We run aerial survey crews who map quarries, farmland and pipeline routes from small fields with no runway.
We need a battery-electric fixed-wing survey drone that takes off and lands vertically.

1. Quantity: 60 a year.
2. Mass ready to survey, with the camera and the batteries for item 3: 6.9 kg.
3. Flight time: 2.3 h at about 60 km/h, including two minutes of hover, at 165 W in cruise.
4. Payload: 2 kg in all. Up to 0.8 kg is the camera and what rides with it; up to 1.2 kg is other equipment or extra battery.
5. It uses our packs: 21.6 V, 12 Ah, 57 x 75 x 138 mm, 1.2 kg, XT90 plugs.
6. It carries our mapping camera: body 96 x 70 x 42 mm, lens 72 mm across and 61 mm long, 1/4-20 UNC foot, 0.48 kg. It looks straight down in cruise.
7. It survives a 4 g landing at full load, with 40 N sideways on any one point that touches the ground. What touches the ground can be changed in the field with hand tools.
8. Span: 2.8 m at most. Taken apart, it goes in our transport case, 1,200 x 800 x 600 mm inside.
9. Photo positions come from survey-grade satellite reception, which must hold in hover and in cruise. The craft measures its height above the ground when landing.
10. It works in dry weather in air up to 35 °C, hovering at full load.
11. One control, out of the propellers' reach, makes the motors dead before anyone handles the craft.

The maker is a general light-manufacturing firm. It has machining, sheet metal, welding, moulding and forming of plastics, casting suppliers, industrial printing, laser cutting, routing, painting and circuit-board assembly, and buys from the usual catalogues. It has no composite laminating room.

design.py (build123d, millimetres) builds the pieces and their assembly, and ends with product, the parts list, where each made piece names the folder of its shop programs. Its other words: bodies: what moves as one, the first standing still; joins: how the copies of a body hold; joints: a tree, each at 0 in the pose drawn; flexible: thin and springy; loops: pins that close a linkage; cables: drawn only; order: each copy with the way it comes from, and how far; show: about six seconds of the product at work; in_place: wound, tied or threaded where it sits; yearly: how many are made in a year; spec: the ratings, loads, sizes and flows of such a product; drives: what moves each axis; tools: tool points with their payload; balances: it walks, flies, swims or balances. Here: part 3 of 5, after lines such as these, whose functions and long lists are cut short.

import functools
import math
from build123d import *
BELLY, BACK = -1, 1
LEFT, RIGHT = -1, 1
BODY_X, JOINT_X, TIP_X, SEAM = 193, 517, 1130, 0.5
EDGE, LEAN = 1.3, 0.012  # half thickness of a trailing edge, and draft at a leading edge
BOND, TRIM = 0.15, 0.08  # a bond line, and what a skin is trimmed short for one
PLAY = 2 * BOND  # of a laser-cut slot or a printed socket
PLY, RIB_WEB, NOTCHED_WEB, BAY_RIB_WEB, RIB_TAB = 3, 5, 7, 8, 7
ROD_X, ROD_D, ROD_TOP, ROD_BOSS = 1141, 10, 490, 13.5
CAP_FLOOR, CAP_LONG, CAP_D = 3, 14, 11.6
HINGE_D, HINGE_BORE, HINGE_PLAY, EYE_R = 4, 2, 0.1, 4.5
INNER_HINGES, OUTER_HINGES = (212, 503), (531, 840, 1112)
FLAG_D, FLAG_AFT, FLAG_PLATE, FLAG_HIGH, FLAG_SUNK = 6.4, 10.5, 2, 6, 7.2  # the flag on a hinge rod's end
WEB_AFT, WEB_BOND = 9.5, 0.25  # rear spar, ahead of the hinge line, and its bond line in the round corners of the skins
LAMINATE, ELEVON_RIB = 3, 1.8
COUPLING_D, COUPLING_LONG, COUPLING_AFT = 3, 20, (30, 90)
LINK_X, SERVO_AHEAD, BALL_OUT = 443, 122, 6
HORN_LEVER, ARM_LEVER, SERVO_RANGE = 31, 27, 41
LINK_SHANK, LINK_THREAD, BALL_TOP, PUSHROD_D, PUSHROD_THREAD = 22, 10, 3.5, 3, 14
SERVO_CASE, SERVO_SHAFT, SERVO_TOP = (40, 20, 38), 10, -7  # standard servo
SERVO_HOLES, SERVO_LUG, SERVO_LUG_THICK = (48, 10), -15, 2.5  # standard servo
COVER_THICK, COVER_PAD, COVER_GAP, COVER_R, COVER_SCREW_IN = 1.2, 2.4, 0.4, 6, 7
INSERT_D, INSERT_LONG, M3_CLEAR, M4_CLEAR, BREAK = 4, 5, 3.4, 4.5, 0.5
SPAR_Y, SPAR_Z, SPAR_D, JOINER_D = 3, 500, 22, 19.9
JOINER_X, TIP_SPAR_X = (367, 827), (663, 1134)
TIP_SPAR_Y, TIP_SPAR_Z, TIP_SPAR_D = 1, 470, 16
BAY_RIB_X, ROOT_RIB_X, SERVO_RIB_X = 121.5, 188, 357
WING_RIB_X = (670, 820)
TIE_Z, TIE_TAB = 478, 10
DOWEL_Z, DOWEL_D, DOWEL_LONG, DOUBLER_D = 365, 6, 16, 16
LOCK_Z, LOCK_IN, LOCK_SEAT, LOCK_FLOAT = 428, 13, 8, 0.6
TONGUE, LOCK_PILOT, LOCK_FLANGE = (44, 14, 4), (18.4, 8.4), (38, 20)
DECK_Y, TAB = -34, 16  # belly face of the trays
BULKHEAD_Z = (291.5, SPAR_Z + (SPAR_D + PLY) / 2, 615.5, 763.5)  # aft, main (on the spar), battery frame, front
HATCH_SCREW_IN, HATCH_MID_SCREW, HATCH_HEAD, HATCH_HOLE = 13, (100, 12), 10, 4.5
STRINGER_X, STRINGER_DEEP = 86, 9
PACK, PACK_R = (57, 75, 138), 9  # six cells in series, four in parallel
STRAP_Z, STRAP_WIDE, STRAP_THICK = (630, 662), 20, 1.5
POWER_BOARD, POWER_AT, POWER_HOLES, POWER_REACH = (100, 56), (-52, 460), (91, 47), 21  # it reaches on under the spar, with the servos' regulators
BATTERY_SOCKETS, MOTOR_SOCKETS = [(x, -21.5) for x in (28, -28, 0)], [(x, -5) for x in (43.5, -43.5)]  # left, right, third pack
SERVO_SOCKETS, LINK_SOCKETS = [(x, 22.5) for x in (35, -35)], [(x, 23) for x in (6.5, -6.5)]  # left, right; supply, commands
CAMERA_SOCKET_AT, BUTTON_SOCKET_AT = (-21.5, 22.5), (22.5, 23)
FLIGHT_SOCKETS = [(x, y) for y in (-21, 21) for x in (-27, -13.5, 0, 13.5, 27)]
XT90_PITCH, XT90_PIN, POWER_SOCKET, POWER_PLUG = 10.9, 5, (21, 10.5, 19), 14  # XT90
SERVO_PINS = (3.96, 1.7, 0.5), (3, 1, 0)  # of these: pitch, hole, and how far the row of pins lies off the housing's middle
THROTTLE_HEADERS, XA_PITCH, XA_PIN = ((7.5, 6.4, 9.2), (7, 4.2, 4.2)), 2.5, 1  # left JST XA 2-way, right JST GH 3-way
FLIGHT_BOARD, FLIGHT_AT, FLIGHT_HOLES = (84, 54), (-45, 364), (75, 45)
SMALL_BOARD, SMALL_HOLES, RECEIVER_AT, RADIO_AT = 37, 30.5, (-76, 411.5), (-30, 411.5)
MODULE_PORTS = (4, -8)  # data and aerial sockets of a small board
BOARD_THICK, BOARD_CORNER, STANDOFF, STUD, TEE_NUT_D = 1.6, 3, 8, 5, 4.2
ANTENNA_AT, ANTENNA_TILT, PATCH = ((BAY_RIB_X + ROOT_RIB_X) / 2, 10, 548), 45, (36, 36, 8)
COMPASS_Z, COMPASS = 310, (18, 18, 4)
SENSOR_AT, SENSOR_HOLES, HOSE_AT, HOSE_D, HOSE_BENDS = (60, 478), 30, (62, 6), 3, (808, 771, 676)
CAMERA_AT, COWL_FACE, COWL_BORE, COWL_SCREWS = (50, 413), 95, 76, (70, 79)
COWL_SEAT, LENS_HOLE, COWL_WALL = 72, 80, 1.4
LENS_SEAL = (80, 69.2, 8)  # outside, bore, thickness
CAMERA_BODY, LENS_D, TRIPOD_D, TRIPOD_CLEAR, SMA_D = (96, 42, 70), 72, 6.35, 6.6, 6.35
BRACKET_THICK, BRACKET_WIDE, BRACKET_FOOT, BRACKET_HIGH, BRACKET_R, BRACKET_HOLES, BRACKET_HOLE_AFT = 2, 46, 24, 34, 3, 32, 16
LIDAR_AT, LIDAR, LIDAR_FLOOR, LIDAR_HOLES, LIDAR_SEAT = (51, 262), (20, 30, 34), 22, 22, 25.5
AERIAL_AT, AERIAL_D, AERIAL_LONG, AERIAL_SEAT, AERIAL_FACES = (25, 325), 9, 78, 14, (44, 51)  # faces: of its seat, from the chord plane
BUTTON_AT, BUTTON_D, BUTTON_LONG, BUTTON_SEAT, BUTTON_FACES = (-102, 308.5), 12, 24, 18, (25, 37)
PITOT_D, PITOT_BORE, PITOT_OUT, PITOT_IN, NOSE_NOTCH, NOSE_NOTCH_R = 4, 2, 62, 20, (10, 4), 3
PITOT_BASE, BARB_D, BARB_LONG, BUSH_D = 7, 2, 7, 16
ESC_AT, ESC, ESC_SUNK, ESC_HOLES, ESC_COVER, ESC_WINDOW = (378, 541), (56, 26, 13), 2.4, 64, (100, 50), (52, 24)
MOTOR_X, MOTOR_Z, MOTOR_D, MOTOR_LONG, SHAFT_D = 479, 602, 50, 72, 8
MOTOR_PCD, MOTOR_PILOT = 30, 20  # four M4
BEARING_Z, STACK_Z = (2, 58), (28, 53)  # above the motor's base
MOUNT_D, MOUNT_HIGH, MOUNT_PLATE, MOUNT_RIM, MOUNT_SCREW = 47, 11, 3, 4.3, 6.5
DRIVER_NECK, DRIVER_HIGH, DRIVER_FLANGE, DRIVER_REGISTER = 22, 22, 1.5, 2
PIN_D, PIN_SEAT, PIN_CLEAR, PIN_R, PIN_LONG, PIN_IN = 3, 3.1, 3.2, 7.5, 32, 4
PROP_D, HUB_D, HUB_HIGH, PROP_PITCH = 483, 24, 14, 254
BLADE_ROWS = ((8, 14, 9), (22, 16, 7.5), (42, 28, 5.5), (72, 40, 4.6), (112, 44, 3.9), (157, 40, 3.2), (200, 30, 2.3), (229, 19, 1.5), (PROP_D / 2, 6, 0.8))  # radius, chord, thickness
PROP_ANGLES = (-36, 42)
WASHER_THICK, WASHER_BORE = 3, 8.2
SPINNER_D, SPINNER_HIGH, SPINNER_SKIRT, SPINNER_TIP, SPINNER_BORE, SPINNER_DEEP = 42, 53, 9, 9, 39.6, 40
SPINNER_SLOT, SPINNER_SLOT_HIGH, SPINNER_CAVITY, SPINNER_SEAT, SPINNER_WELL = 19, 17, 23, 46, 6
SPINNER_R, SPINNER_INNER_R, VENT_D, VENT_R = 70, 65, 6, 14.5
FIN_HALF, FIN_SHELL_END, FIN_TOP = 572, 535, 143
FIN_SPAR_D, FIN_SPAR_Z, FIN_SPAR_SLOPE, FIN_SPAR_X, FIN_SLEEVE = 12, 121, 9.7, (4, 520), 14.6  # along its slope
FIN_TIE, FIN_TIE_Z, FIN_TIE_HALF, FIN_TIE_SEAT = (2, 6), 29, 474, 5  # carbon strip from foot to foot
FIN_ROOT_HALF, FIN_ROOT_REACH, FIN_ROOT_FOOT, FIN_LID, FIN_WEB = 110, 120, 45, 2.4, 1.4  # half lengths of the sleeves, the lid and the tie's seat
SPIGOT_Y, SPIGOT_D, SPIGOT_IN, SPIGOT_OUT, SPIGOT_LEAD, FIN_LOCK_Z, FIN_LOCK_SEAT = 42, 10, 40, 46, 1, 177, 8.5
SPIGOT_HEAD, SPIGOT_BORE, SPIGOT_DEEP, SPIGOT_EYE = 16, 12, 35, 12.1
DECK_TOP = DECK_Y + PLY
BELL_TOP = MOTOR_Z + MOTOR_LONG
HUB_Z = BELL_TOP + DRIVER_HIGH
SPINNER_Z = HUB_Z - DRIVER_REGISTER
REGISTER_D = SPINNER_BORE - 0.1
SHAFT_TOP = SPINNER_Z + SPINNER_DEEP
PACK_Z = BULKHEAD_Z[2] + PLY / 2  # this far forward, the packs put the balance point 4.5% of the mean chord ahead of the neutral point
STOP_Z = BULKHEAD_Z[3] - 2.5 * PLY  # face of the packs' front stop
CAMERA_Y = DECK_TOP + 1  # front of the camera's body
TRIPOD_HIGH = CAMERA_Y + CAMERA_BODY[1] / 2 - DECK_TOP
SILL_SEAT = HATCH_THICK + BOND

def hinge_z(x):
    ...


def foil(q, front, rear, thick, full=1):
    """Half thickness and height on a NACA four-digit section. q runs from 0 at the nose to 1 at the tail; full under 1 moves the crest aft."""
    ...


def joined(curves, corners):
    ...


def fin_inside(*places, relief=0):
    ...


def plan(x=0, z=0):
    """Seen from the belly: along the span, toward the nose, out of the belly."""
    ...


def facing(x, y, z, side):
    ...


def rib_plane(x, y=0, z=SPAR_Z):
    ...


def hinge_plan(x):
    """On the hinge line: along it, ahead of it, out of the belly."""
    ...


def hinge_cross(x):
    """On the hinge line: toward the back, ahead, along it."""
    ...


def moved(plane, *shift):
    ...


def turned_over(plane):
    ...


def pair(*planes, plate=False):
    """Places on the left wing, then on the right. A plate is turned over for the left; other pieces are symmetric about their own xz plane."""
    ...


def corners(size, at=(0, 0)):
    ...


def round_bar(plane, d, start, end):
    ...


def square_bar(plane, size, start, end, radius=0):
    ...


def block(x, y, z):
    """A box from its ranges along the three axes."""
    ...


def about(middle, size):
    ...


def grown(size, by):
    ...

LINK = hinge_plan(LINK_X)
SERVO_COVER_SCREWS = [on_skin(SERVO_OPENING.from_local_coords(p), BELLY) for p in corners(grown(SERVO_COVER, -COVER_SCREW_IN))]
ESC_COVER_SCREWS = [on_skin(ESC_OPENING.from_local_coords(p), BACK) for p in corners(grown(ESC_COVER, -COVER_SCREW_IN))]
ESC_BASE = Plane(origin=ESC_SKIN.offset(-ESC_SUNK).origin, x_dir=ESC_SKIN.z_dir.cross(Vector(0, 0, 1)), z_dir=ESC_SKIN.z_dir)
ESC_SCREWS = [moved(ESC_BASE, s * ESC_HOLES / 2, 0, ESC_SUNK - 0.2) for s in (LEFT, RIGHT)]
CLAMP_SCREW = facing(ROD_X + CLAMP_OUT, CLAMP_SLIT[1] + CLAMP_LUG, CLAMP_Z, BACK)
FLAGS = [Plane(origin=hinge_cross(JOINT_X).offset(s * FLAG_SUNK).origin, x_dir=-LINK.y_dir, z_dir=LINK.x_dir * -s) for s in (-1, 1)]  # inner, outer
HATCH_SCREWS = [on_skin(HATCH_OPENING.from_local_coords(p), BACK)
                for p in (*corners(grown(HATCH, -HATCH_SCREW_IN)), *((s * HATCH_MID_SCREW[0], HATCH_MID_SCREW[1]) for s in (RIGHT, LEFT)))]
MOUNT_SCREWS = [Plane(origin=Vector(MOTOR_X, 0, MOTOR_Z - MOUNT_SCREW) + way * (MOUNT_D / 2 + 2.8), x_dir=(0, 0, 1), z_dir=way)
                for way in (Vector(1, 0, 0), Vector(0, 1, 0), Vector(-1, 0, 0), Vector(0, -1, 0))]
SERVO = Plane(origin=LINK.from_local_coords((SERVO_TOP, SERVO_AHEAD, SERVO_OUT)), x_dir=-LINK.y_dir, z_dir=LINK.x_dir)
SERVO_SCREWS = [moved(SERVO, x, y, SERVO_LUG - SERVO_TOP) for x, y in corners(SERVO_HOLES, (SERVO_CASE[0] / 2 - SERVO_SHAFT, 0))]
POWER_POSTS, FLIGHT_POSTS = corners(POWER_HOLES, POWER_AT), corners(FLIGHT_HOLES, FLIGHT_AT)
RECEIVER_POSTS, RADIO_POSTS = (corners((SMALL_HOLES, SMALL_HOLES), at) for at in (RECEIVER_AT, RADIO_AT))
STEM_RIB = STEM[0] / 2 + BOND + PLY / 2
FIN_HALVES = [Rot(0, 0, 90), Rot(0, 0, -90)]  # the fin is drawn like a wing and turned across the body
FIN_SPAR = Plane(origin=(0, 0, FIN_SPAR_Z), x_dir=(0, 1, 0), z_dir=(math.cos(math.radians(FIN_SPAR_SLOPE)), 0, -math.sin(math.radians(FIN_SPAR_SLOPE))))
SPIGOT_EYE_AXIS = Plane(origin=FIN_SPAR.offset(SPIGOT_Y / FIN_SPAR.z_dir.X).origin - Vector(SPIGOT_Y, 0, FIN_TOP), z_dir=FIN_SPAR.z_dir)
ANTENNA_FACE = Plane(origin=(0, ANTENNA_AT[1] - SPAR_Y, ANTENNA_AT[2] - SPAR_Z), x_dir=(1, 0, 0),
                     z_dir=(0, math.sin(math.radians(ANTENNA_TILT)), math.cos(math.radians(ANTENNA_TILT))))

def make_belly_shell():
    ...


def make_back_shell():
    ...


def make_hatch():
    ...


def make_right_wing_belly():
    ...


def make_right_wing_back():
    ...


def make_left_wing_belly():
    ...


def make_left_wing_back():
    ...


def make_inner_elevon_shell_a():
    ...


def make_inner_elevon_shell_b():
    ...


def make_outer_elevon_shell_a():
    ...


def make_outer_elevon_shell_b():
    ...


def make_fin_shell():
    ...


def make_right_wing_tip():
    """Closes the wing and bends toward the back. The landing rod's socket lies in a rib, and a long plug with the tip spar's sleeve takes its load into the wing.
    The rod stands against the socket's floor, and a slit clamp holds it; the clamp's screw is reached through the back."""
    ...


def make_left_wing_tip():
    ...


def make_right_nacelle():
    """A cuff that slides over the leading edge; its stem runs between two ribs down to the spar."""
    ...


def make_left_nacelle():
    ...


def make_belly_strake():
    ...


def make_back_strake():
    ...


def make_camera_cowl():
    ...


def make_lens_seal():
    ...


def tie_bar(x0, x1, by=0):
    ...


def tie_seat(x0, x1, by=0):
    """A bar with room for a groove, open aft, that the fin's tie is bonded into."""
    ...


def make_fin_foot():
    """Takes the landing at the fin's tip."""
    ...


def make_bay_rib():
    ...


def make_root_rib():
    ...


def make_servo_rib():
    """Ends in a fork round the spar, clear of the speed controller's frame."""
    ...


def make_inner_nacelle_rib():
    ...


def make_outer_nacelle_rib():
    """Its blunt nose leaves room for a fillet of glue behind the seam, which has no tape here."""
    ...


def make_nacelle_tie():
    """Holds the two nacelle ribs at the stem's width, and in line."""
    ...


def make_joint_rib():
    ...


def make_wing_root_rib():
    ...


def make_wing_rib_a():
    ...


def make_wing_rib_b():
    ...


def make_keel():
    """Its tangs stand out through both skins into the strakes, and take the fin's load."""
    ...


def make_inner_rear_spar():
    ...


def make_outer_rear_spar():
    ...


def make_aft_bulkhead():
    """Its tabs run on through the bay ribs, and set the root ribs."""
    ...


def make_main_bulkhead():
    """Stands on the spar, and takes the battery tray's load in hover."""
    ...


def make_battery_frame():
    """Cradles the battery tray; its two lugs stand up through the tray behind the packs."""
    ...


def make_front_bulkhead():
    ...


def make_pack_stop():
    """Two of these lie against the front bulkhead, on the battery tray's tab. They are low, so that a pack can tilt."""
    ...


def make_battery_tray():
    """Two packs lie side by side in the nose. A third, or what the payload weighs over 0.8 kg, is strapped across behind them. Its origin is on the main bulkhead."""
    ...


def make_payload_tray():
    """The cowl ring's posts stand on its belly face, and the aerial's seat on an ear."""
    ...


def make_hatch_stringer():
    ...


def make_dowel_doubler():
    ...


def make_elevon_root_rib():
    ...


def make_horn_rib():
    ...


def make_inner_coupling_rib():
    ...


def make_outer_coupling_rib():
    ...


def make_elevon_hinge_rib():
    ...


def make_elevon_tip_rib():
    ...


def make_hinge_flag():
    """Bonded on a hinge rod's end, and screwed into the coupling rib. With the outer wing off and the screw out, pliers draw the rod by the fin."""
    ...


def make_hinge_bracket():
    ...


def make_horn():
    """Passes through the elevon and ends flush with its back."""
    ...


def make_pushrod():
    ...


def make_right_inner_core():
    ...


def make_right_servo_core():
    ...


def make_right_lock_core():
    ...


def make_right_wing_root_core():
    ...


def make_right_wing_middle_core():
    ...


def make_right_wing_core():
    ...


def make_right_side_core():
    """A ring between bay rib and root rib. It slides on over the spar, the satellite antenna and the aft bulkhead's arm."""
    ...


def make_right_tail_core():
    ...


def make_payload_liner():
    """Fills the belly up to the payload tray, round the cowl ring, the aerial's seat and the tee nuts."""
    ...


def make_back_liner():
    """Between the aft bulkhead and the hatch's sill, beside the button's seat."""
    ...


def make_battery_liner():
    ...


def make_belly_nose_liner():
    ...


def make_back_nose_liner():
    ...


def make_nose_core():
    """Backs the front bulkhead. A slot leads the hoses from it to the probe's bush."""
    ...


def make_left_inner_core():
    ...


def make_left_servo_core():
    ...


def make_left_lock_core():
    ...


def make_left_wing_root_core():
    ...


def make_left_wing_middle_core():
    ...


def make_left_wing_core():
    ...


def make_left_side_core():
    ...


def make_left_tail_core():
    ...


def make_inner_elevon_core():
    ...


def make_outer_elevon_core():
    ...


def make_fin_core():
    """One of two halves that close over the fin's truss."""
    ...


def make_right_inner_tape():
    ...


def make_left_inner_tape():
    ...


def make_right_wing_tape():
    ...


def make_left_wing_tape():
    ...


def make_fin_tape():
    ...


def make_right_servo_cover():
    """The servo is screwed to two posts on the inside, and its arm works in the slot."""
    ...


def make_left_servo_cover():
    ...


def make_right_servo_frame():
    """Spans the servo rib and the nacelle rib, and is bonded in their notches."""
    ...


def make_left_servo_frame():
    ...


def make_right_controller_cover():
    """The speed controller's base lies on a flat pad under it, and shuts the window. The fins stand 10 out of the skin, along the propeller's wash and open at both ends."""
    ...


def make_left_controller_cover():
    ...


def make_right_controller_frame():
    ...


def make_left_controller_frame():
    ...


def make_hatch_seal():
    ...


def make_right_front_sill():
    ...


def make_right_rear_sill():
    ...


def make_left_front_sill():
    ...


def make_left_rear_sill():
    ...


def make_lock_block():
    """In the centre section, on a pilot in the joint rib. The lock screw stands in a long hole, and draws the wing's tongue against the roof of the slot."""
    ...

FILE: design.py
def make_tongue_block():
    """On a pilot in the wing's root rib. The tongue is bonded in against the end of its slot."""
    (long, wide, thick), face = TONGUE, LOCK_IN + PLY
    with BuildPart() as part:
        add(square_bar(Plane.YZ, LOCK_PILOT, LOCK_IN + PLAY, long - wide / 2 + 1.5))
        add(square_bar(Plane.YZ, LOCK_FLANGE, face, face + 1.6, 4))
        add(square_bar(Plane.YZ, (wide + PLAY, thick + PLAY), LOCK_IN, long - wide / 2), mode=Mode.SUBTRACT)
        add(round_bar(Plane.YZ, thick, LOCK_IN, long), mode=Mode.SUBTRACT)  # lets powder and glue out
    return part.part


def fin_root_half(by=0):
    """The spar's sleeve, the spigot's boss, the tie's seat, and the web that joins them."""
    reach = FIN_SPAR.offset(FIN_ROOT_HALF).origin
    outline = (0, FIN_TIE_Z), (FIN_ROOT_FOOT + by, FIN_TIE_Z), (reach.X - 2 + by, reach.Z - by), (reach.X - 2 + by, FIN_TOP), (0, FIN_TOP)
    web = Solid.extrude(Face(Wire.make_polygon([(x, -FIN_WEB / 2 - by, z) for x, z in outline])), (0, FIN_WEB + 2 * by, 0))
    boss = round_bar(Plane.XY.shift_origin((SPIGOT_Y, 0, 0)), SPIGOT_HEAD + 2.8 + 2 * by, FIN_TOP - SPIGOT_IN - 1.5 - by, FIN_TOP)
    return [web, boss, round_bar(FIN_SPAR, FIN_SLEEVE + 2 * by, -2, FIN_ROOT_HALF + by), tie_seat(0, FIN_ROOT_FOOT, by)]


def make_fin_root():
    """Closes the top of the fin. With both spars and the tie it makes a truss from foot to foot: 90 N on each foot is 550 N in these, 16 MPa in a spar and 45 in the tie."""
    with BuildPart() as root:
        add(block((0, FIN_ROOT_REACH), about(0, 40), (FIN_TOP - FIN_LID, FIN_TOP)))
        add(fin_root_half())
        add(fin_inside(0, FIN_ROOT_REACH + 1), mode=Mode.INTERSECT)
        add([round_bar(FIN_SPAR, FIN_SPAR_D + PLAY, *FIN_SPAR_X), tie_bar(0, FIN_TIE_HALF, BOND)], mode=Mode.SUBTRACT)
        add(round_bar(Plane.XY.shift_origin((SPIGOT_Y, 0, 0)), SPIGOT_HEAD + PLAY, FIN_TOP - SPIGOT_IN, FIN_TOP), mode=Mode.SUBTRACT)
        mirror(about=Plane.YZ)
    return root.part


# ---------------------------------------------------------------- metal pieces


def turned(*outline):
    """Revolves (radius, z) corners about z, in the part that is being built."""
    with BuildSketch(Plane.XZ) as half:
        Polygon(*outline, align=None)
    return revolve(half.sketch, axis=Axis.Z)


def make_motor_mount():
    r, rim, c = MOUNT_D / 2, MOUNT_D / 2 - MOUNT_RIM, BREAK
    with BuildPart() as mount:
        turned((MOTOR_PILOT / 2, -MOUNT_PLATE), (rim, -MOUNT_PLATE), (rim, -MOUNT_HIGH), (r - c, -MOUNT_HIGH), (r, c - MOUNT_HIGH), (r, 0), (MOTOR_PILOT / 2, 0))
        with PolarLocations(MOTOR_PCD / 2, 4, 45):
            Hole(M4_CLEAR / 2, MOUNT_PLATE)
        with PolarLocations(VENT_R, 4):
            Hole(VENT_D / 2, MOUNT_PLATE)
        add([round_bar(Plane((0, 0, -MOUNT_SCREW), z_dir=screw.z_dir), 3, rim - 1, r + 1) for screw in MOUNT_SCREWS], mode=Mode.SUBTRACT)
    return mount.part


def make_propeller_driver():
    neck, flange, register, c = DRIVER_NECK / 2, SPINNER_D / 2, REGISTER_D / 2, BREAK
    seat = DRIVER_HIGH - DRIVER_REGISTER
    with BuildPart() as driver:
        turned((SHAFT_D / 2, 0), (neck - c, 0), (neck, c), (neck, seat - DRIVER_FLANGE), (flange, seat - DRIVER_FLANGE), (flange, seat), (register, seat),
               (register, DRIVER_HIGH - c), (register - c, DRIVER_HIGH), (SHAFT_D / 2, DRIVER_HIGH))
        with PolarLocations(PIN_R, 2):
            Hole(PIN_SEAT / 2)  # drive pins
    return driver.part


def make_propeller_washer():
    r, bore, c = DRIVER_NECK / 2, WASHER_BORE / 2, BREAK
    with BuildPart() as washer:
        turned((bore, 0), (r, 0), (r, WASHER_THICK - c), (r - c, WASHER_THICK), (bore, WASHER_THICK))
    return washer.part

def make_spinner():
    r, bore = SPINNER_D / 2, SPINNER_BORE / 2
    with BuildPart() as spinner:
        with BuildSketch(Plane.XZ):
            with BuildLine():
                Polyline((bore, SPINNER_SKIRT), (bore, 0), (r, 0), (r, SPINNER_SKIRT))
                RadiusArc((r, SPINNER_SKIRT), (SPINNER_TIP / 2, SPINNER_HIGH), -SPINNER_R)
                Polyline((SPINNER_TIP / 2, SPINNER_HIGH), (SPINNER_WELL / 2, SPINNER_HIGH), (SPINNER_WELL / 2, SPINNER_SEAT), (M3_CLEAR / 2, SPINNER_SEAT), (M3_CLEAR / 2, SPINNER_DEEP), (SPINNER_CAVITY / 2, SPINNER_DEEP))
                RadiusArc((bore, SPINNER_SKIRT), (SPINNER_CAVITY / 2, SPINNER_DEEP), -SPINNER_INNER_R)
            make_face()
        revolve(axis=Axis.Z)
        Box(2 * SPINNER_D, SPINNER_SLOT, SPINNER_SLOT_HIGH, align=(Align.CENTER, Align.CENTER, Align.MIN), mode=Mode.SUBTRACT)
    return spinner.part


def make_fin_spigot():
    """The fin's spar passes through its head, which takes the load from it and sets the lock screw's hole square."""
    r, head, bore, c = SPIGOT_D / 2, SPIGOT_HEAD / 2, SPIGOT_BORE / 2, SPIGOT_LEAD
    with BuildPart() as spigot:
        turned((bore, -SPIGOT_IN), (head, -SPIGOT_IN), (head, 0), (r, 0), (r, SPIGOT_OUT - c), (r - c, SPIGOT_OUT), (0, SPIGOT_OUT), (0, SPIGOT_DEEP - SPIGOT_IN), (bore, SPIGOT_DEEP - SPIGOT_IN))
        add([round_bar(SPIGOT_EYE_AXIS, SPIGOT_EYE, -SPIGOT_HEAD, SPIGOT_HEAD), round_bar(Plane.XZ.shift_origin((0, 0, FIN_LOCK_Z - FIN_TOP)), 4, -r, r)], mode=Mode.SUBTRACT)
    return spigot.part


def make_lock_tongue():
    long, wide, thick = TONGUE
    with BuildPart() as tongue:
        with BuildSketch():
            Circle(wide / 2)
            Rectangle(long - wide / 2, wide, align=(Align.MIN, Align.CENTER))
            Circle(2, mode=Mode.SUBTRACT)
            with Locations((long - wide - 3, 0)):
                SlotOverall(13, 6, mode=Mode.SUBTRACT)  # the glue keys into it
        extrude(amount=thick / 2, both=True)
    return tongue.part


def make_camera_bracket():
    t = BRACKET_THICK
    with BuildPart() as bracket:
        with BuildSketch(Plane.YZ) as section:
            Polygon((0, 0), (BRACKET_FOOT, 0), (BRACKET_FOOT, t), (t, t), (t, BRACKET_HIGH), (0, BRACKET_HIGH), align=None)
            fillet(section.vertices().sort_by_distance((t, t, 0))[0], t)
            fillet(section.vertices().sort_by_distance((0, 0, 0))[0], 2 * t)
        extrude(amount=BRACKET_WIDE / 2, both=True)
        fillet(bracket.edges().filter_by(Axis.Z).group_by(Axis.Y)[-1] + bracket.edges().filter_by(Axis.Y).group_by(Axis.Z)[-1], BRACKET_R)
        with Locations(*((s * BRACKET_HOLES / 2, BRACKET_HOLE_AFT, 0) for s in (LEFT, RIGHT))):
            Hole(M3_CLEAR / 2, t)
        add(round_bar(Plane.XZ.shift_origin((0, 0, TRIPOD_HIGH)), TRIPOD_CLEAR, -t, 0), mode=Mode.SUBTRACT)  # 1/4-20 UNC
    return bracket.part


def circuit_board(size, holes, pins=(), reach=0):
    with BuildPart() as board:
        with BuildSketch():
            with Locations((0, reach / 2)):
                RectangleRounded(size[0], size[1] + reach, BOARD_CORNER)
            with Locations(*corners(holes)):
                Circle(1.6, mode=Mode.SUBTRACT)
            for pin, d in pins:
                with Locations(pin):
                    Circle(d / 2, mode=Mode.SUBTRACT)
        extrude(amount=BOARD_THICK)
    return board.part


def make_power_board():
    pins = [(pin, XT90_PIN) for s in (-XT90_PITCH / 2, XT90_PITCH / 2) for pin in (*((x + s, y) for x, y in BATTERY_SOCKETS), *((x, y + s) for x, y in MOTOR_SOCKETS))]
    pins += [((x + k * pitch, y + row), d) for (x, y), (pitch, d, row) in zip(SERVO_SOCKETS, SERVO_PINS) for k in (-1, 0, 1)]
    return circuit_board(POWER_BOARD, POWER_HOLES, pins, POWER_REACH)


def make_flight_board():
    x, y = FLIGHT_SOCKETS[0]  # left throttle
    return circuit_board(FLIGHT_BOARD, FLIGHT_HOLES, [((x + s * XA_PITCH / 2, y), XA_PIN) for s in (-1, 1)])


# ---------------------------------------------------------------- bought parts

UP = (Align.CENTER, Align.CENTER, Align.MIN)
DOWN = (Align.CENTER, Align.CENTER, Align.MAX)


def tube(d, bore, long):
    with BuildPart() as part:
        with BuildSketch():
            Circle(d / 2)
            Circle(bore / 2, mode=Mode.SUBTRACT)
        extrude(amount=long)
    return part.part


def dowel(d, long):
    with BuildPart() as pin:
        Cylinder(d / 2, long, align=UP)
        chamfer(pin.edges().filter_by(GeomType.CIRCLE), 0.1 * d)
    return pin.part


def screw(head, d, long):
    """head: "cap" ISO 4762, "button" ISO 7380, "sunk" ISO 10642, "pan" for plastics."""
    r = d / 2
    crown, key, deep = {"cap": ([(r, 0), (0.75 * d + 0.5, 0), (0.75 * d + 0.5, 0.9 * d), (0.67 * d + 0.5, d), (0, d)], 0.5 * d + 1, 0.5 * d),
                        "button": ([(r, 0), (0.95 * d, 0), (0.95 * d, 0.08 * d), (0.85 * d, 0.24 * d), (0.65 * d, 0.43 * d), (0.4 * d, 0.55 * d), (0, 0.55 * d)], 0.5 * d + 0.5, 0.4 * d),
                        "sunk": ([(r, -0.62 * d), (1.12 * d, 0), (0, 0)], 0.5 * d + 0.5, 0.45 * d),
                        "pan": ([(r, 0), (0.95 * d, 0), (0.95 * d, 0.48 * d), (0.62 * d, 0.83 * d), (0, 0.83 * d)], 0.6 * d, 0.5 * d)}[head]
    tip = [(0.1 * d, -long), (r, 0.8 * d - long)] if head == "pan" else [(0.38 * d, -long), (r, 0.12 * d - long)]
    with BuildPart() as part:
        turned((0, -long), *tip, *crown)
        with BuildSketch(Plane.XY.offset(crown[-1][1])):
            RegularPolygon(key / 2, 6, major_radius=False)
        extrude(amount=-deep, mode=Mode.SUBTRACT)
    return part.part


def nut(d, flats, high, collar=0):
    with BuildPart() as part:
        with BuildSketch():
            RegularPolygon(flats / 2, 6, major_radius=False)
        extrude(amount=high)
        if collar:
            turned((0, high), (0.47 * flats, high), (0.4 * flats, high + collar), (0, high + collar))
        Hole(d / 2)
    return part.part


def make_hatch_screw():
    with BuildPart() as part:
        turned((0, -6), (1.15, -6), (1.5, -5.65), (1.5, 0), (HATCH_HEAD / 2, 0), (HATCH_HEAD / 2, 0.6), (2.4, 1.7), (0, 1.7))
        with BuildSketch(Plane.XY.offset(1.7)):
            RegularPolygon(1, 6, major_radius=False)
        extrude(amount=-1.2, mode=Mode.SUBTRACT)
    return part.part


def make_insert():
    with BuildPart() as insert:
        Cylinder(INSERT_D / 2, INSERT_LONG, align=DOWN)
        Hole(1.5)
    return insert.part


def make_tee_nut():
    with BuildPart() as part:
        turned((1.5, -1), (4.5, -1), (4.5, 0), (TEE_NUT_D / 2, 0), (TEE_NUT_D / 2, PLY - 0.2), (1.5, PLY - 0.2))
    return part.part


def spacer(rubber):
    """M3, male below and female above."""
    with BuildPart() as part:
        with BuildSketch():
            Circle(3.75) if rubber else RegularPolygon(2.75, 6, major_radius=False)
        extrude(amount=STANDOFF)
        Cylinder(1.5, STUD, align=DOWN)
        with Locations((0, 0, STANDOFF)):
            Cylinder(1.5, 6, align=DOWN, mode=Mode.SUBTRACT)
    return part.part


def make_rod_cap():
    with BuildPart() as cap:
        turned((0, 0), (CAP_D / 2 - 1.5, 0), (CAP_D / 2, 1.5), (CAP_D / 2, CAP_LONG), (ROD_D / 2, CAP_LONG), (ROD_D / 2, CAP_FLOOR), (0, CAP_FLOOR))
    return cap.part


def make_motor_stator():
    """Base with its pilot and four M4 holes, bearing tube and twelve teeth."""
    with BuildPart() as stator:
        turned((0, -2), (MOTOR_PILOT / 2 - 0.03, -2), (MOTOR_PILOT / 2 - 0.03, 0), (MOTOR_D / 2, 0), (MOTOR_D / 2, 8), (11, 8), (11, BEARING_Z[1] + 5), (8, BEARING_Z[1] + 5), (8, BEARING_Z[1]),
               (7, BEARING_Z[1]), (7, BEARING_Z[0] + 5), (8, BEARING_Z[0] + 5), (8, 0), (0, 0))
        with BuildSketch(Plane.XY.offset(STACK_Z[0])):
            with PolarLocations(15, 12):
                Rectangle(9, 2.6)
                with Locations((4.3, 0)):
                    Rectangle(1.2, 8)
        extrude(amount=STACK_Z[1] - STACK_Z[0])
        with PolarLocations(MOTOR_PCD / 2, 4, 45):
            Hole(2, 7)
        with PolarLocations(VENT_R, 4):
            Hole(VENT_D / 2, 8)
    return stator.part


def make_motor_winding():
    """Twelve coils, joined by the ring of their end turns."""
    with BuildPart() as winding:
        with BuildSketch(Plane.YZ.offset(12.6)):
            with Locations((0, sum(STACK_Z) / 2)):
                RectangleRounded(6.2, STACK_Z[1] - STACK_Z[0] + 6, 2)
                Rectangle(2.6, STACK_Z[1] - STACK_Z[0], mode=Mode.SUBTRACT)
        one = extrude(amount=5.9, mode=Mode.PRIVATE)
        with PolarLocations(0, 12):
            add(one)
        turned((14, STACK_Z[0] - 5), (17, STACK_Z[0] - 5), (17, STACK_Z[0] - 2), (14, STACK_Z[0] - 2))
    return winding.part


def make_motor_bearing():
    with BuildPart() as bearing:
        turned((4, 0), (5.3, 0), (5.3, 0.3), (6.9, 0.3), (6.9, 0), (8, 0), (8, 5), (6.9, 5), (6.9, 4.7), (5.3, 4.7), (5.3, 5), (4, 5))
    return bearing.part


def make_motor_bell():
    """Aluminium bell with a steel ring behind its fourteen magnets, and the steel shaft with its M8 end."""
    r, top, shaft = MOTOR_D / 2, SHAFT_TOP - MOTOR_Z, SHAFT_D / 2 - 0.01
    thread = HUB_Z + HUB_HIGH - MOTOR_Z
    with BuildPart() as bell:
        turned((0, 0.5), (5.2, 0.5), (5.2, BEARING_Z[0]), (shaft, BEARING_Z[0]), (shaft, BEARING_Z[1] + 5), (5.2, BEARING_Z[1] + 5), (5.2, MOTOR_LONG - 6), (r - 1.5, MOTOR_LONG - 6), (r - 1.5, 9), (r, 9),
               (r, MOTOR_LONG - 3), (r - 3, MOTOR_LONG), (shaft, MOTOR_LONG), (shaft, thread), (SHAFT_D / 2, thread), (SHAFT_D / 2, top), (1.5, top), (1.5, top - 9), (0, top - 9))
        with BuildSketch(Plane.XY.offset(STACK_Z[0])):
            with PolarLocations(r - 2.9, 14):
                Rectangle(3, 7)
        extrude(amount=STACK_Z[1] - STACK_Z[0])
        with Locations((0, 0, MOTOR_LONG)):
            with PolarLocations(16.5, 6, 30):
                Hole(4, 6.5)
            with PolarLocations(PIN_R, 2):
                Hole(PIN_CLEAR / 2, PIN_IN + 0.5)
    return bell.part


def propeller(hand):
    """Seen from the nose, the right one turns anticlockwise."""
    def section(r, chord, thick):
        twist = min(math.atan(PROP_PITCH / (2 * math.pi * r)), math.radians(r * 1.1))
        ahead, up = Vector(0, hand * math.cos(twist), math.sin(twist)), Vector(0, -hand * math.sin(twist), math.cos(twist))
        shape = [foil(k / 8, 0.45, -0.55, 1) for k in range(9)]
        lower, upper = ([Vector(r, 0, HUB_HIGH / 2) + ahead * (u * chord) + up * (s * (h - (EDGE - 0.15) * (k / 8) ** 2) * thick) for k, (h, u) in enumerate(shape)] for s in (-0.4, 0.6))
        return joined([Edge.make_spline(side, parameters=list(range(9))) for side in (lower, upper)], [upper[-1], lower[-1]])

    blade = Solid.make_loft([section(*row) for row in BLADE_ROWS])
    with BuildPart() as part:
        Cylinder(HUB_D / 2, HUB_HIGH, align=UP)
        with PolarLocations(0, 2):
            add(blade)
        Hole(SHAFT_D / 2 + 0.02)
        with PolarLocations(PIN_R, 2):
            Hole(PIN_CLEAR / 2, DRIVER_HIGH / 3)
    return part.part


def make_servo_case():
    long, wide, high = SERVO_CASE
    with BuildPart() as case:
        middle = Plane.XY.shift_origin((long / 2 - SERVO_SHAFT, 0, 0))
        add(square_bar(middle, (long, wide), -high, 0, 1.5))
        add(square_bar(middle, (SERVO_HOLES[0] + 6, wide - 1), SERVO_LUG - SERVO_TOP - SERVO_LUG_THICK, SERVO_LUG - SERVO_TOP, 1.5))
        Cylinder(7, 1, align=UP)
        Hole(3, 6)
        with Locations(*corners(SERVO_HOLES, (middle.origin.X, 0))):
            Hole(2)
    return case.part


def make_servo_arm():
    """Output shaft, with its arm clamped on the 25-tooth spline."""
    with BuildPart() as arm:
        turned((0, -5.9), (2.98, -5.9), (2.98, 1.1), (5.5, 1.1), (5.5, -SERVO_TOP + 1.5), (2.7, -SERVO_TOP + 1.5), (2.2, -SERVO_TOP + 3), (0, -SERVO_TOP + 3))
        with BuildSketch(Plane.XY.offset(-SERVO_TOP - 1.5)):
            Polygon((0, -5), (ARM_LEVER, -4), (ARM_LEVER, 4), (0, 5), align=None)
            with Locations((ARM_LEVER, 0)):
                Circle(4)
                Circle(1.5, mode=Mode.SUBTRACT)
        extrude(amount=3)
    return arm.part


def make_link_ball():
    with BuildPart() as ball:
        Sphere(3)
        add(round_bar(Plane.XY, 4.4, LAMINATE / 2 - BALL_OUT, BALL_TOP))
        Hole(1.55)
    return ball.part


def make_link_socket():
    with BuildPart() as socket:
        Cylinder(4.75, 5)
        add(round_bar(Plane.YZ, 5.6, 3.5, LINK_SHANK))
        Sphere(3.03, mode=Mode.SUBTRACT)
        Hole(2.4)
        add(round_bar(Plane.YZ, 3, LINK_SHANK - LINK_THREAD - 2, LINK_SHANK), mode=Mode.SUBTRACT)
    return socket.part


def make_speed_controller():
    with BuildPart() as part:
        add(square_bar(Plane.XY, ESC[:2], -ESC[2] - 2, -4, 2))
        add(square_bar(Plane.XY, (ESC_HOLES + 8, ESC[1]), -4, 0, 3))
        with GridLocations(5.3, 0, 10, 1):
            Box(1.2, ESC_WINDOW[1] - 2, 12, align=UP)
        with GridLocations(ESC_HOLES, 0, 2, 1):
            Hole(1.5)
    return part.part


def make_battery_pack():
    with BuildPart() as pack:
        with BuildSketch():
            RectangleRounded(*PACK[:2], PACK_R)
        extrude(amount=PACK[2])
        fillet(pack.edges().group_by(Axis.Z)[-1], 2)
    return pack.part


def strap(half, high, radius):
    """Closed round the battery tray and what lies on it."""
    with BuildPart() as part:
        with BuildSketch() as loop:
            with Locations((0, DECK_Y + (PLY + high) / 2)):
                Rectangle(2 * (half + STRAP_THICK), PLY + high + 2 * STRAP_THICK)
            fillet(loop.vertices().group_by(Axis.Y)[-1], radius + STRAP_THICK)
            fillet(loop.vertices().group_by(Axis.Y)[0], STRAP_THICK + 0.1)
            offset(amount=-STRAP_THICK, mode=Mode.SUBTRACT)
        extrude(amount=STRAP_WIDE / 2, both=True)
    return part.part


def make_battery_strap():
    return strap(PACK[0], PACK[1], PACK_R)


def make_third_strap():
    """For the third pack."""
    return strap(PACK[2] / 2, 0, 0.1)


def make_camera():
    wide, deep, high = CAMERA_BODY
    front = COWL_FACE - 4 + CAMERA_Y
    with BuildPart() as camera:
        add(square_bar(Plane.XY, (wide, high), -deep, 0, 6))
        turned((0, 0), (31, 0), (31, 10), (33, 12), (33, front - 22), (LENS_D / 2, front - 18), (LENS_D / 2, front), (LENS_D / 2 - 2, front), (24, front - 10), (0, front - 7))
        add(round_bar(Plane.XZ.shift_origin((0, 0, -deep / 2)), TRIPOD_D, high / 2 - 7, high / 2), mode=Mode.SUBTRACT)
    return camera.part


def make_camera_screw():
    with BuildPart() as part:
        turned((0, -7), (TRIPOD_D / 2 - 0.6, -7), (TRIPOD_D / 2, -6.4), (TRIPOD_D / 2, 0), (5.5, 0), (5.5, 2), (4, 3.4), (0, 3.4))
        with BuildSketch(Plane.XY.offset(3.4)):
            RegularPolygon(2, 6, major_radius=False)
        extrude(amount=-2.4, mode=Mode.SUBTRACT)
    return part.part


def small_module(can):
    """A board on the 30.5 square, with its screening can and two sockets."""
    with BuildPart() as module:
        add(circuit_board((SMALL_BOARD, SMALL_BOARD), (SMALL_HOLES, SMALL_HOLES)))
        add(square_bar(Plane.XY, can[:2], BOARD_THICK, BOARD_THICK + can[2], 0.5))
        for y, wide in zip(MODULE_PORTS, (11, 4)):
            with Locations((3.5 - SMALL_BOARD / 2, y, BOARD_THICK)):
                Box(6, wide, 4, align=UP)
    return module.part


def make_patch_antenna():
    with BuildPart() as antenna:
        add(square_bar(Plane.XY, PATCH[:2], 0, PATCH[2] / 2, 4))
        add(square_bar(Plane.XY, (25, 25), PATCH[2] / 2, PATCH[2], 2))
    return antenna.part


def make_airspeed_sensor():
    with BuildPart() as sensor:
        add(square_bar(Plane.XY, (SENSOR_HOLES + 8, 18), 0, 2, 3))
        add(square_bar(Plane.XY, (18, 14), 2, 9, 1))
        with Locations((0, 0, 9), (6, 0, 9)):
            Cylinder(BARB_D / 2, BARB_LONG, align=UP)  # total and static pressure
        with GridLocations(SENSOR_HOLES, 0, 2, 1):
            Hole(1.6)
    return sensor.part


def make_pitot_probe():
    """Total pressure at the tip, static pressure at four holes in its side, and a barb for each."""
    r, top = PITOT_D / 2, PITOT_IN + PITOT_OUT
    with BuildPart() as probe:
        turned((0, 0), (PITOT_BASE / 2, 0), (PITOT_BASE / 2, PITOT_IN - 1.5), (r, PITOT_IN), (r, top - 2), (PITOT_BORE / 2 + 0.3, top), (PITOT_BORE / 2, top), (PITOT_BORE / 2, top - 16), (0, top - 16))
        with GridLocations(0, HOSE_D + 0.2, 1, 2):
            Cylinder(BARB_D / 2, BARB_LONG, align=DOWN)
        add([round_bar(plane.shift_origin((0, 0, top - 6 * PITOT_D)), 0.8, -r, r) for plane in (Plane.XZ, Plane.YZ)], mode=Mode.SUBTRACT)
    return probe.part


def make_compass():
    with BuildPart() as compass:
        add([square_bar(Plane.XY, COMPASS[:2], 0, BOARD_THICK, 2), square_bar(Plane.XY, (10, 10), BOARD_THICK, COMPASS[2], 0.5)])
    return compass.part


def make_lidar():
    wide, high, long = LIDAR
    with BuildPart() as lidar:
        add(square_bar(Plane.XY, (wide, long), 0, high, 2))
        chamfer(lidar.edges().group_by(Axis.Z)[-1], 1)
        add([round_bar(Plane.XZ.shift_origin((x, 0, high - 7)), 7.5, long / 2 - 1.5, long / 2) for x in (-4.4, 4.4)], mode=Mode.SUBTRACT)
        with Locations((0, 0, high)), GridLocations(0, LIDAR_HOLES, 1, 2):
            CounterBoreHole(1.6, 3, high - LIDAR_SEAT)
    return lidar.part


def make_aerial():
    with BuildPart() as aerial:
        turned((0, -14), (SMA_D / 2, -14), (SMA_D / 2, 0), (5.2, 0), (5.2, 14), (AERIAL_D / 2, 17), (AERIAL_D / 2 - 0.4, AERIAL_LONG - 2), (2.4, AERIAL_LONG), (0, AERIAL_LONG))
    return aerial.part


def make_arming_button():
    with BuildPart() as button:
        turned((0, -BUTTON_LONG), (5, -BUTTON_LONG), (5, -16), (BUTTON_D / 2, -16), (BUTTON_D / 2, 0), (7.5, 0), (6.8, 1.5), (4.6, 1.5), (4.6, 0.8), (4.3, 0.8), (4.3, 2.4), (0, 2.8))
    return button.part


def socket(size, keyed=1.5):
    """A shrouded header; two cut corners key it."""
    with BuildPart() as part:
        Box(*size, align=UP)
        add(plug_body(grown(size[:2], -0.6), size[2] / 3, size[2], keyed), mode=Mode.SUBTRACT)
    return part.part


def plug_body(size, start, end, keyed):
    with BuildPart() as part:
        with BuildSketch(Plane.XY.offset(start)) as outline:
            Rectangle(*size)
            chamfer(outline.vertices().group_by(Axis.X)[0], keyed)
        extrude(amount=end - start)
    return part.part


def plug(size, out, keyed=1.5):
    with BuildPart() as part:
        add(plug_body(grown(size[:2], -0.58), size[2] / 3, size[2], keyed))  # a friction fit
        with Locations((0, 0, size[2])):
            Box(*size[:2], out, align=UP)
    return part.part


# ---------------------------------------------------------------- where the pieces go; of a pair, the left one is first


def upright(x, y, z):
    return Plane(origin=(x, y, z), x_dir=(1, 0, 0), z_dir=(0, 0, 1))


def spun(plane, angle):
    return Plane(origin=plane.origin, x_dir=plane.x_dir.rotate(Axis((0, 0, 0), plane.z_dir), angle), z_dir=plane.z_dir)


def deck(x, z, high=0):
    return facing(x, DECK_TOP + high, z, BACK)


def ribs(*places):
    return pair(*(rib_plane(x) for x in places), plate=True)


def along_span(x, y, z):
    return pair(rib_plane(x, y, z))


def rear_spars(x):
    return pair(Plane(origin=hinge_plan(x).from_local_coords((0, WEB_AFT + PLY / 2)), x_dir=LINK.x_dir, z_dir=LINK.y_dir), plate=True)


def rotors(z):
    return [spun(upright(hand * MOTOR_X, 0, z), angle) for hand, angle in zip((LEFT, RIGHT), PROP_ANGLES)]


def motors(z):
    return pair(upright(MOTOR_X, 0, z))


HERE = Location()
TURNED = [Rot(0, 0, 180), HERE]  # a right-hand piece that is symmetric about the chord plane serves on the left too
BOARD_TOP = STANDOFF + BOARD_THICK
POWER, FLIGHT = spun(deck(*POWER_AT, STANDOFF), 180), deck(*FLIGHT_AT, STANDOFF)
RECEIVERS, RADIO = [deck(*RECEIVER_AT, STANDOFF + k * BOARD_TOP) for k in (0, 1)], spun(deck(*RADIO_AT, STANDOFF), 180)
STANDOFFS = [*(deck(*p) for p in (*POWER_POSTS, *RECEIVER_POSTS, *RADIO_POSTS)), *(deck(*p, BOARD_TOP) for p in RECEIVER_POSTS)]
BOARD_SCREWS = [*(deck(*p, BOARD_TOP) for p in (*POWER_POSTS, *RADIO_POSTS, *FLIGHT_POSTS)), *(deck(*p, 2 * BOARD_TOP) for p in RECEIVER_POSTS)]
# The packs' plugs stand at the board's aft edge, above their neighbours and 45 from the spar, with room for a finger on both broad faces
*PACK_PORTS, THIRD_PORT = (spun(moved(POWER, x, y, BOARD_THICK), 180 * (x > 0)) for x, y in BATTERY_SOCKETS)
POWER_PORTS = [*PACK_PORTS, *(spun(moved(POWER, *p, BOARD_THICK), 90) for p in MOTOR_SOCKETS)]
SERVO_PORTS = [moved(POWER, *p, BOARD_THICK) for p in SERVO_SOCKETS]
CAMERA_PORT, BUTTON_PORT = (moved(POWER, *p, BOARD_THICK) for p in (CAMERA_SOCKET_AT, BUTTON_SOCKET_AT))
COMPASS_FACE = turned_over(rib_plane(ROOT_RIB_X - PLY / 2, 0, COMPASS_Z))
FLIGHT_PORTS = [moved(FLIGHT, *p, BOARD_THICK) for p in FLIGHT_SOCKETS]
SUPPLY_PORTS, COMMAND_PORTS = ((moved(POWER, *p, BOARD_THICK), port) for p, port in zip(LINK_SOCKETS, FLIGHT_PORTS[1:]))  # on the power board, on the flight board
SIGNAL_PORTS = [FLIGHT_PORTS[0], *FLIGHT_PORTS[3:]]  # left controller, radio, right controller, two receivers, compass, airspeed, height
THROTTLE_PORTS, DATA_PORTS = SIGNAL_PORTS[:3:2], [SIGNAL_PORTS[1], *SIGNAL_PORTS[3:]]  # the two controllers, and the rest
PACKS = [upright(hand * PACK[0] / 2, DECK_TOP + PACK[1] / 2, PACK_Z) for hand in (LEFT, RIGHT)]
SENSOR = deck(*SENSOR_AT)
ANTENNA_BRACKETS = [upright(hand * ANTENNA_AT[0], SPAR_Y, SPAR_Z) for hand in (LEFT, RIGHT)]
ANTENNAS = [Plane(origin=p.origin + ANTENNA_FACE.origin, x_dir=(1, 0, 0), z_dir=ANTENNA_FACE.z_dir) for p in ANTENNA_BRACKETS]
AERIAL = [facing(AERIAL_AT[0], -y, AERIAL_AT[1], side) for y, side in zip(AERIAL_FACES, (BACK, BELLY))]  # nut, aerial
BUTTON = [facing(BUTTON_AT[0], y, BUTTON_AT[1], side) for y, side in zip(BUTTON_FACES, (BELLY, BACK))]  # nut, button
COVER_SCREWS = [*pair(*SERVO_COVER_SCREWS), *pair(*ESC_COVER_SCREWS)]
LOCKS = pair(facing(JOINT_X - LOCK_IN, 0, LOCK_Z, BACK))
PIVOTS = [LINK.from_local_coords((BALL_OUT, w, HORN_LEVER)) for w in (SERVO_AHEAD, 0)]  # on the servo's arm, on the horn
BALLS = [Plane(origin=p, x_dir=LINK.y_dir * way, z_dir=LINK.x_dir) for p, way in zip(PIVOTS, (-1, 1))]
PUSHRODS = pair(Plane(origin=PIVOTS[1] + LINK.y_dir * (LINK_SHANK - LINK_THREAD), z_dir=LINK.y_dir))
HINGE_RODS = [turned_over(flag.offset(FLAG_HIGH)) for flag in FLAGS]
HINGE_ROD_LONG = (317, 611)
FLAG_SCREWS = pair(*(moved(flag, FLAG_AFT, 0, FLAG_PLATE) for flag in FLAGS))
MOTOR_SCREWS = [Plane(origin=p.from_local_coords((x, y, 0)), z_dir=(0, 0, -1)) for p in motors(MOTOR_Z - MOUNT_PLATE) for x, y in corners((MOTOR_PCD / math.sqrt(2),) * 2)]

if __name__ == "__main__":
    inner_a, inner_b, outer_a, outer_b = make_inner_elevon_shell_a(), make_inner_elevon_shell_b(), make_outer_elevon_shell_a(), make_outer_elevon_shell_b()

    def at(places, piece):
        return [place * piece for place in places]

    assembly = Compound(children=[
        HERE * make_belly_shell(),  # Belly shell-1
        HERE * make_back_shell(),  # Back shell-1
        HERE * make_hatch(),  # Hatch-1
        HERE * make_left_wing_belly(),  # Left wing belly-1
        HERE * make_left_wing_back(),  # Left wing back-1
        HERE * make_right_wing_belly(),  # Right wing belly-1
        HERE * make_right_wing_back(),  # Right wing back-1
        HERE * make_left_tail_core(),  # Left tail core-1
        HERE * make_right_tail_core(),  # Right tail core-1
        HERE * make_payload_liner(),  # Payload liner-1
        HERE * make_back_liner(),  # Back liner-1
        HERE * make_battery_liner(),  # Battery liner-1
        HERE * make_belly_nose_liner(),  # Belly nose liner-1
        HERE * make_back_nose_liner(),  # Back nose liner-1
        HERE * make_nose_core(),  # Nose core-1
        HERE * make_left_side_core(),  # Left side core-1
        HERE * make_right_side_core(),  # Right side core-1
        HERE * make_left_inner_core(),  # Left inner core-1
        HERE * make_right_inner_core(),  # Right inner core-1
        HERE * make_left_servo_core(),  # Left servo core-1
        HERE * make_right_servo_core(),  # Right servo core-1
        HERE * make_left_lock_core(),  # Left lock core-1
        HERE * make_right_lock_core(),  # Right lock core-1
        HERE * make_left_wing_root_core(),  # Left wing root core-1
        HERE * make_right_wing_root_core(),  # Right wing root core-1
        HERE * make_left_wing_middle_core(),  # Left wing middle core-1
        HERE * make_right_wing_middle_core(),  # Right wing middle core-1
        HERE * make_left_wing_core(),  # Left wing core-1
        HERE * make_right_wing_core(),  # Right wing core-1
        *at(TURNED, make_inner_elevon_core()),  # Inner elevon core
        *at(TURNED, make_outer_elevon_core()),  # Outer elevon core
        HERE * make_left_inner_tape(),  # Left inner tape-1
        HERE * make_right_inner_tape(),  # Right inner tape-1
        HERE * make_left_wing_tape(),  # Left wing tape-1
        HERE * make_right_wing_tape(),  # Right wing tape-1
        HERE * make_left_wing_tip(),  # Left wing tip-1
        HERE * make_right_wing_tip(),  # Right wing tip-1
        HERE * make_left_nacelle(),  # Left nacelle-1
        HERE * make_right_nacelle(),  # Right nacelle-1
        HERE * make_belly_strake(),  # Belly strake-1
        HERE * make_back_strake(),  # Back strake-1
        HERE * make_camera_cowl(),  # Camera cowl-1
        plan(*CAMERA_AT).offset(COWL_FACE - 1.6 * COWL_WALL - LENS_SEAL[2]) * make_lens_seal(),  # Lens seal-1
        *at(TURNED, inner_a),  # Inner elevon shell A
        *at(TURNED[::-1], inner_b),  # Inner elevon shell B
        *at(TURNED, outer_a),  # Outer elevon shell A
        *at(TURNED[::-1], outer_b),  # Outer elevon shell B
        *at(FIN_HALVES, make_fin_shell()),  # Fin shell
        *at(FIN_HALVES, make_fin_foot()),  # Fin foot
        FIN_HALVES[0] * make_fin_root(),  # Fin root-1
        *at(FIN_HALVES, make_fin_core()),  # Fin core
        *at(FIN_HALVES, make_fin_tape()),  # Fin tape
        FIN_HALVES[0] * tie_bar(-FIN_TIE_HALF, FIN_TIE_HALF),  # Fin tie-1
        *at([half * FIN_SPAR.offset(FIN_SPAR_X[0]).location for half in FIN_HALVES], tube(FIN_SPAR_D, FIN_SPAR_D - 2, FIN_SPAR_X[1] - FIN_SPAR_X[0])),  # Fin spar
        *at([half * Pos(SPIGOT_Y, 0, FIN_TOP) for half in FIN_HALVES], make_fin_spigot()),  # Fin spigot
        *at([rib_plane(FIN_LOCK_SEAT, side * SPIGOT_Y, FIN_LOCK_Z) for side in (BACK, BELLY)], screw("cap", 4, 20)),  # Fin screw
        *at(pair(upright(ROD_X, 0, CAP_FLOOR)), tube(ROD_D, ROD_D - 2, ROD_TOP - CAP_FLOOR)),  # Landing rod
        *at(pair(upright(ROD_X, 0, 0)), make_rod_cap()),  # Rod cap
        *at(pair(CLAMP_SCREW), screw("pan", 2.9, 9.5)),  # Clamp screw
        rib_plane(-JOINT_X, SPAR_Y) * tube(SPAR_D, SPAR_D - 2, 2 * JOINT_X),  # Main spar-1
        *at(along_span(JOINER_X[0], SPAR_Y, SPAR_Z), tube(JOINER_D, 18, JOINER_X[1] - JOINER_X[0])),  # Wing joiner
        *at(along_span(TIP_SPAR_X[0], TIP_SPAR_Y, TIP_SPAR_Z), tube(TIP_SPAR_D, TIP_SPAR_D - 2, TIP_SPAR_X[1] - TIP_SPAR_X[0])),  # Tip spar
        *at(ribs(BAY_RIB_X), make_bay_rib()),  # Bay rib
        *at(ribs(ROOT_RIB_X), make_root_rib()),  # Root rib

        *at(ribs(SERVO_RIB_X), make_servo_rib()),  # Servo rib
        *at(ribs(MOTOR_X - STEM_RIB), make_inner_nacelle_rib()),  # Inner nacelle rib
        *at(ribs(MOTOR_X + STEM_RIB), make_outer_nacelle_rib()),  # Outer nacelle rib
        *at(pair(facing(MOTOR_X, SPAR_Y, TIE_Z, BACK)), make_nacelle_tie()),  # Nacelle tie
        *at(ribs(JOINT_X - PLY / 2), make_joint_rib()),  # Joint rib
        *at(ribs(JOINT_X + PLY / 2), make_wing_root_rib()),  # Wing root rib
        *at(ribs(WING_RIB_X[0]), make_wing_rib_a()),  # Wing rib A
        *at(ribs(WING_RIB_X[1]), make_wing_rib_b()),  # Wing rib B
        *at(rear_spars(ROOT_RIB_X + PLY / 2), make_inner_rear_spar()),  # Inner rear spar
        *at(rear_spars(JOINT_X + PLY), make_outer_rear_spar()),  # Outer rear spar
        rib_plane(0, 0, BULKHEAD_Z[0] - PLY / 2) * make_keel(),  # Keel-1
        upright(0, 0, BULKHEAD_Z[0]) * make_aft_bulkhead(),  # Aft bulkhead-1
        upright(0, 0, BULKHEAD_Z[1]) * make_main_bulkhead(),  # Main bulkhead-1
        upright(0, 0, BULKHEAD_Z[2]) * make_battery_frame(),  # Battery frame-1
        upright(0, 0, BULKHEAD_Z[3]) * make_front_bulkhead(),  # Front bulkhead-1
        *at([upright(0, 0, STOP_Z + PLY * k) for k in (0.5, 1.5)], make_pack_stop()),  # Pack stop
        facing(0, DECK_Y + PLY / 2, BULKHEAD_Z[1] + PLY / 2, BELLY) * make_battery_tray(),  # Battery tray-1
        facing(0, DECK_Y + PLY / 2, BULKHEAD_Z[1] - PLY / 2, BELLY) * make_payload_tray(),  # Payload tray-1
        *at(ribs(STRINGER_X), make_hatch_stringer()),  # Hatch stringer
        HERE * make_left_rear_sill(),  # Left rear sill-1
        HERE * make_right_rear_sill(),  # Right rear sill-1
        HERE * make_right_front_sill(),  # Right front sill-1
        HERE * make_left_front_sill(),  # Left front sill-1
        *at([p.offset(-SILL_SEAT) for p in HATCH_SCREWS], make_insert()),  # Hatch insert
        *at(HATCH_SCREWS, make_hatch_screw()),  # Hatch screw
        HERE * make_hatch_seal(),  # Hatch seal-1
        *at(pair(*(rib_plane(JOINT_X + s * 1.5 * PLY, 0, DOWEL_Z) for s in (-1, 1))), make_dowel_doubler()),  # Dowel doubler
        *at(along_span(JOINT_X + 2 * PLY - DOWEL_LONG, 0, DOWEL_Z), dowel(DOWEL_D, DOWEL_LONG)),  # Wing dowel
        *at(LOCKS, make_lock_block()),  # Lock block
        *at(LOCKS, make_tongue_block()),  # Tongue block
        *at(LOCKS, make_lock_tongue()),  # Lock tongue
        *at([p.offset(LOCK_SEAT) for p in LOCKS], screw("cap", 4, 12)),  # Lock screw
        *at(pair(*map(hinge_cross, INNER_HINGES + OUTER_HINGES), plate=True), make_hinge_bracket()),  # Hinge bracket
        *at(TURNED, make_elevon_root_rib()),  # Elevon root rib
        *at(TURNED, make_horn_rib()),  # Horn rib
        *at(TURNED, make_inner_coupling_rib()),  # Inner coupling rib
        *at(TURNED, make_outer_coupling_rib()),  # Outer coupling rib
        *at(TURNED, make_elevon_hinge_rib()),  # Elevon hinge rib
        *at(TURNED, make_elevon_tip_rib()),  # Elevon tip rib
        *at(pair(*(rib_plane(JOINT_X - COUPLING_LONG / 2, 0, hinge_z(JOINT_X) - aft) for aft in COUPLING_AFT)), dowel(COUPLING_D, COUPLING_LONG)),  # Coupling pin
        *at(pair(HINGE_RODS[0]), tube(HINGE_D, HINGE_BORE, HINGE_ROD_LONG[0])),  # Inner hinge rod
        *at(pair(HINGE_RODS[1]), tube(HINGE_D, HINGE_BORE, HINGE_ROD_LONG[1])),  # Outer hinge rod
        *at(pair(*FLAGS), make_hinge_flag()),  # Hinge flag
        *at(FLAG_SCREWS, screw("pan", 2.9, 9.5)),  # Flag screw
        *at(pair(hinge_cross(LINK_X), plate=True), make_horn()),  # Horn
        HERE * make_left_servo_frame(),  # Left servo frame-1
        HERE * make_right_servo_frame(),  # Right servo frame-1
        HERE * make_left_servo_cover(),  # Left servo cover-1
        HERE * make_right_servo_cover(),  # Right servo cover-1
        HERE * make_left_controller_frame(),  # Left controller frame-1
        HERE * make_right_controller_frame(),  # Right controller frame-1
        HERE * make_left_controller_cover(),  # Left controller cover-1
        HERE * make_right_controller_cover(),  # Right controller cover-1
        *at([p.offset(-COVER_PAD) for p in COVER_SCREWS], make_insert()),  # Cover insert
        *at(COVER_SCREWS, screw("sunk", 3, 8)),  # Cover screw
        *at(pair(SERVO), make_servo_case()),  # Servo case
        *at(pair(Plane(origin=SERVO.origin, x_dir=LINK.z_dir, z_dir=LINK.x_dir)), make_servo_arm()),  # Servo arm
        *at(pair(*SERVO_SCREWS), screw("pan", 2.9, 9.5)),  # Servo screw
        *at(pair(*BALLS), make_link_ball()),  # Link ball
        *at(pair(*BALLS), make_link_socket()),  # Link socket
        *at(PUSHRODS, make_pushrod()),  # Pushrod
        *at(pair(*(Plane(origin=p.origin + p.x_dir * LINK_SHANK, z_dir=p.x_dir) for p in BALLS)), nut(3, 5.5, 2.4)),  # Jam nut
        *at(pair(*(p.offset(BALL_TOP) for p in BALLS)), screw("cap", 3, 16)),  # Link screw
        *at(pair(*(turned_over(p.offset(-BALL_OUT - LAMINATE / 2)) for p in BALLS)), nut(3, 5.5, 2.4, 1.6)),  # Link nut
        *at(pair(ESC_BASE), make_speed_controller()),  # Speed controller
        *at(pair(*ESC_SCREWS), screw("button", 3, 6)),  # Controller screw
        *at(motors(MOTOR_Z), make_motor_mount()),  # Motor mount
        *at(pair(*MOUNT_SCREWS), screw("button", 3, 8)),  # Mount screw
        *at(MOTOR_SCREWS, screw("cap", 4, 8)),  # Motor screw
        *at(motors(MOTOR_Z), make_motor_stator()),  # Motor stator
        *at(motors(MOTOR_Z), make_motor_winding()),  # Motor winding
        *at(pair(*(upright(MOTOR_X, 0, MOTOR_Z + z) for z in BEARING_Z)), make_motor_bearing()),  # Motor bearing
        *at(rotors(MOTOR_Z), make_motor_bell()),  # Motor bell
        *at(rotors(BELL_TOP), make_propeller_driver()),  # Propeller driver
        *at([moved(p, s * PIN_R, 0, 0) for p in rotors(BELL_TOP - PIN_IN) for s in (-1, 1)], dowel(PIN_D, PIN_LONG)),  # Drive pin
        rotors(HUB_Z)[0] * propeller(LEFT),  # Left propeller-1
        rotors(HUB_Z)[1] * propeller(RIGHT),  # Right propeller-1
        *at(rotors(HUB_Z + HUB_HIGH), make_propeller_washer()),  # Propeller washer
        *at(rotors(HUB_Z + HUB_HIGH + WASHER_THICK), nut(SHAFT_D, 13, 6.8, 2.4)),  # Propeller nut
        *at(rotors(SPINNER_Z), make_spinner()),  # Spinner
        *at(rotors(SPINNER_Z + SPINNER_SEAT), screw("cap", 3, 12)),  # Spinner screw
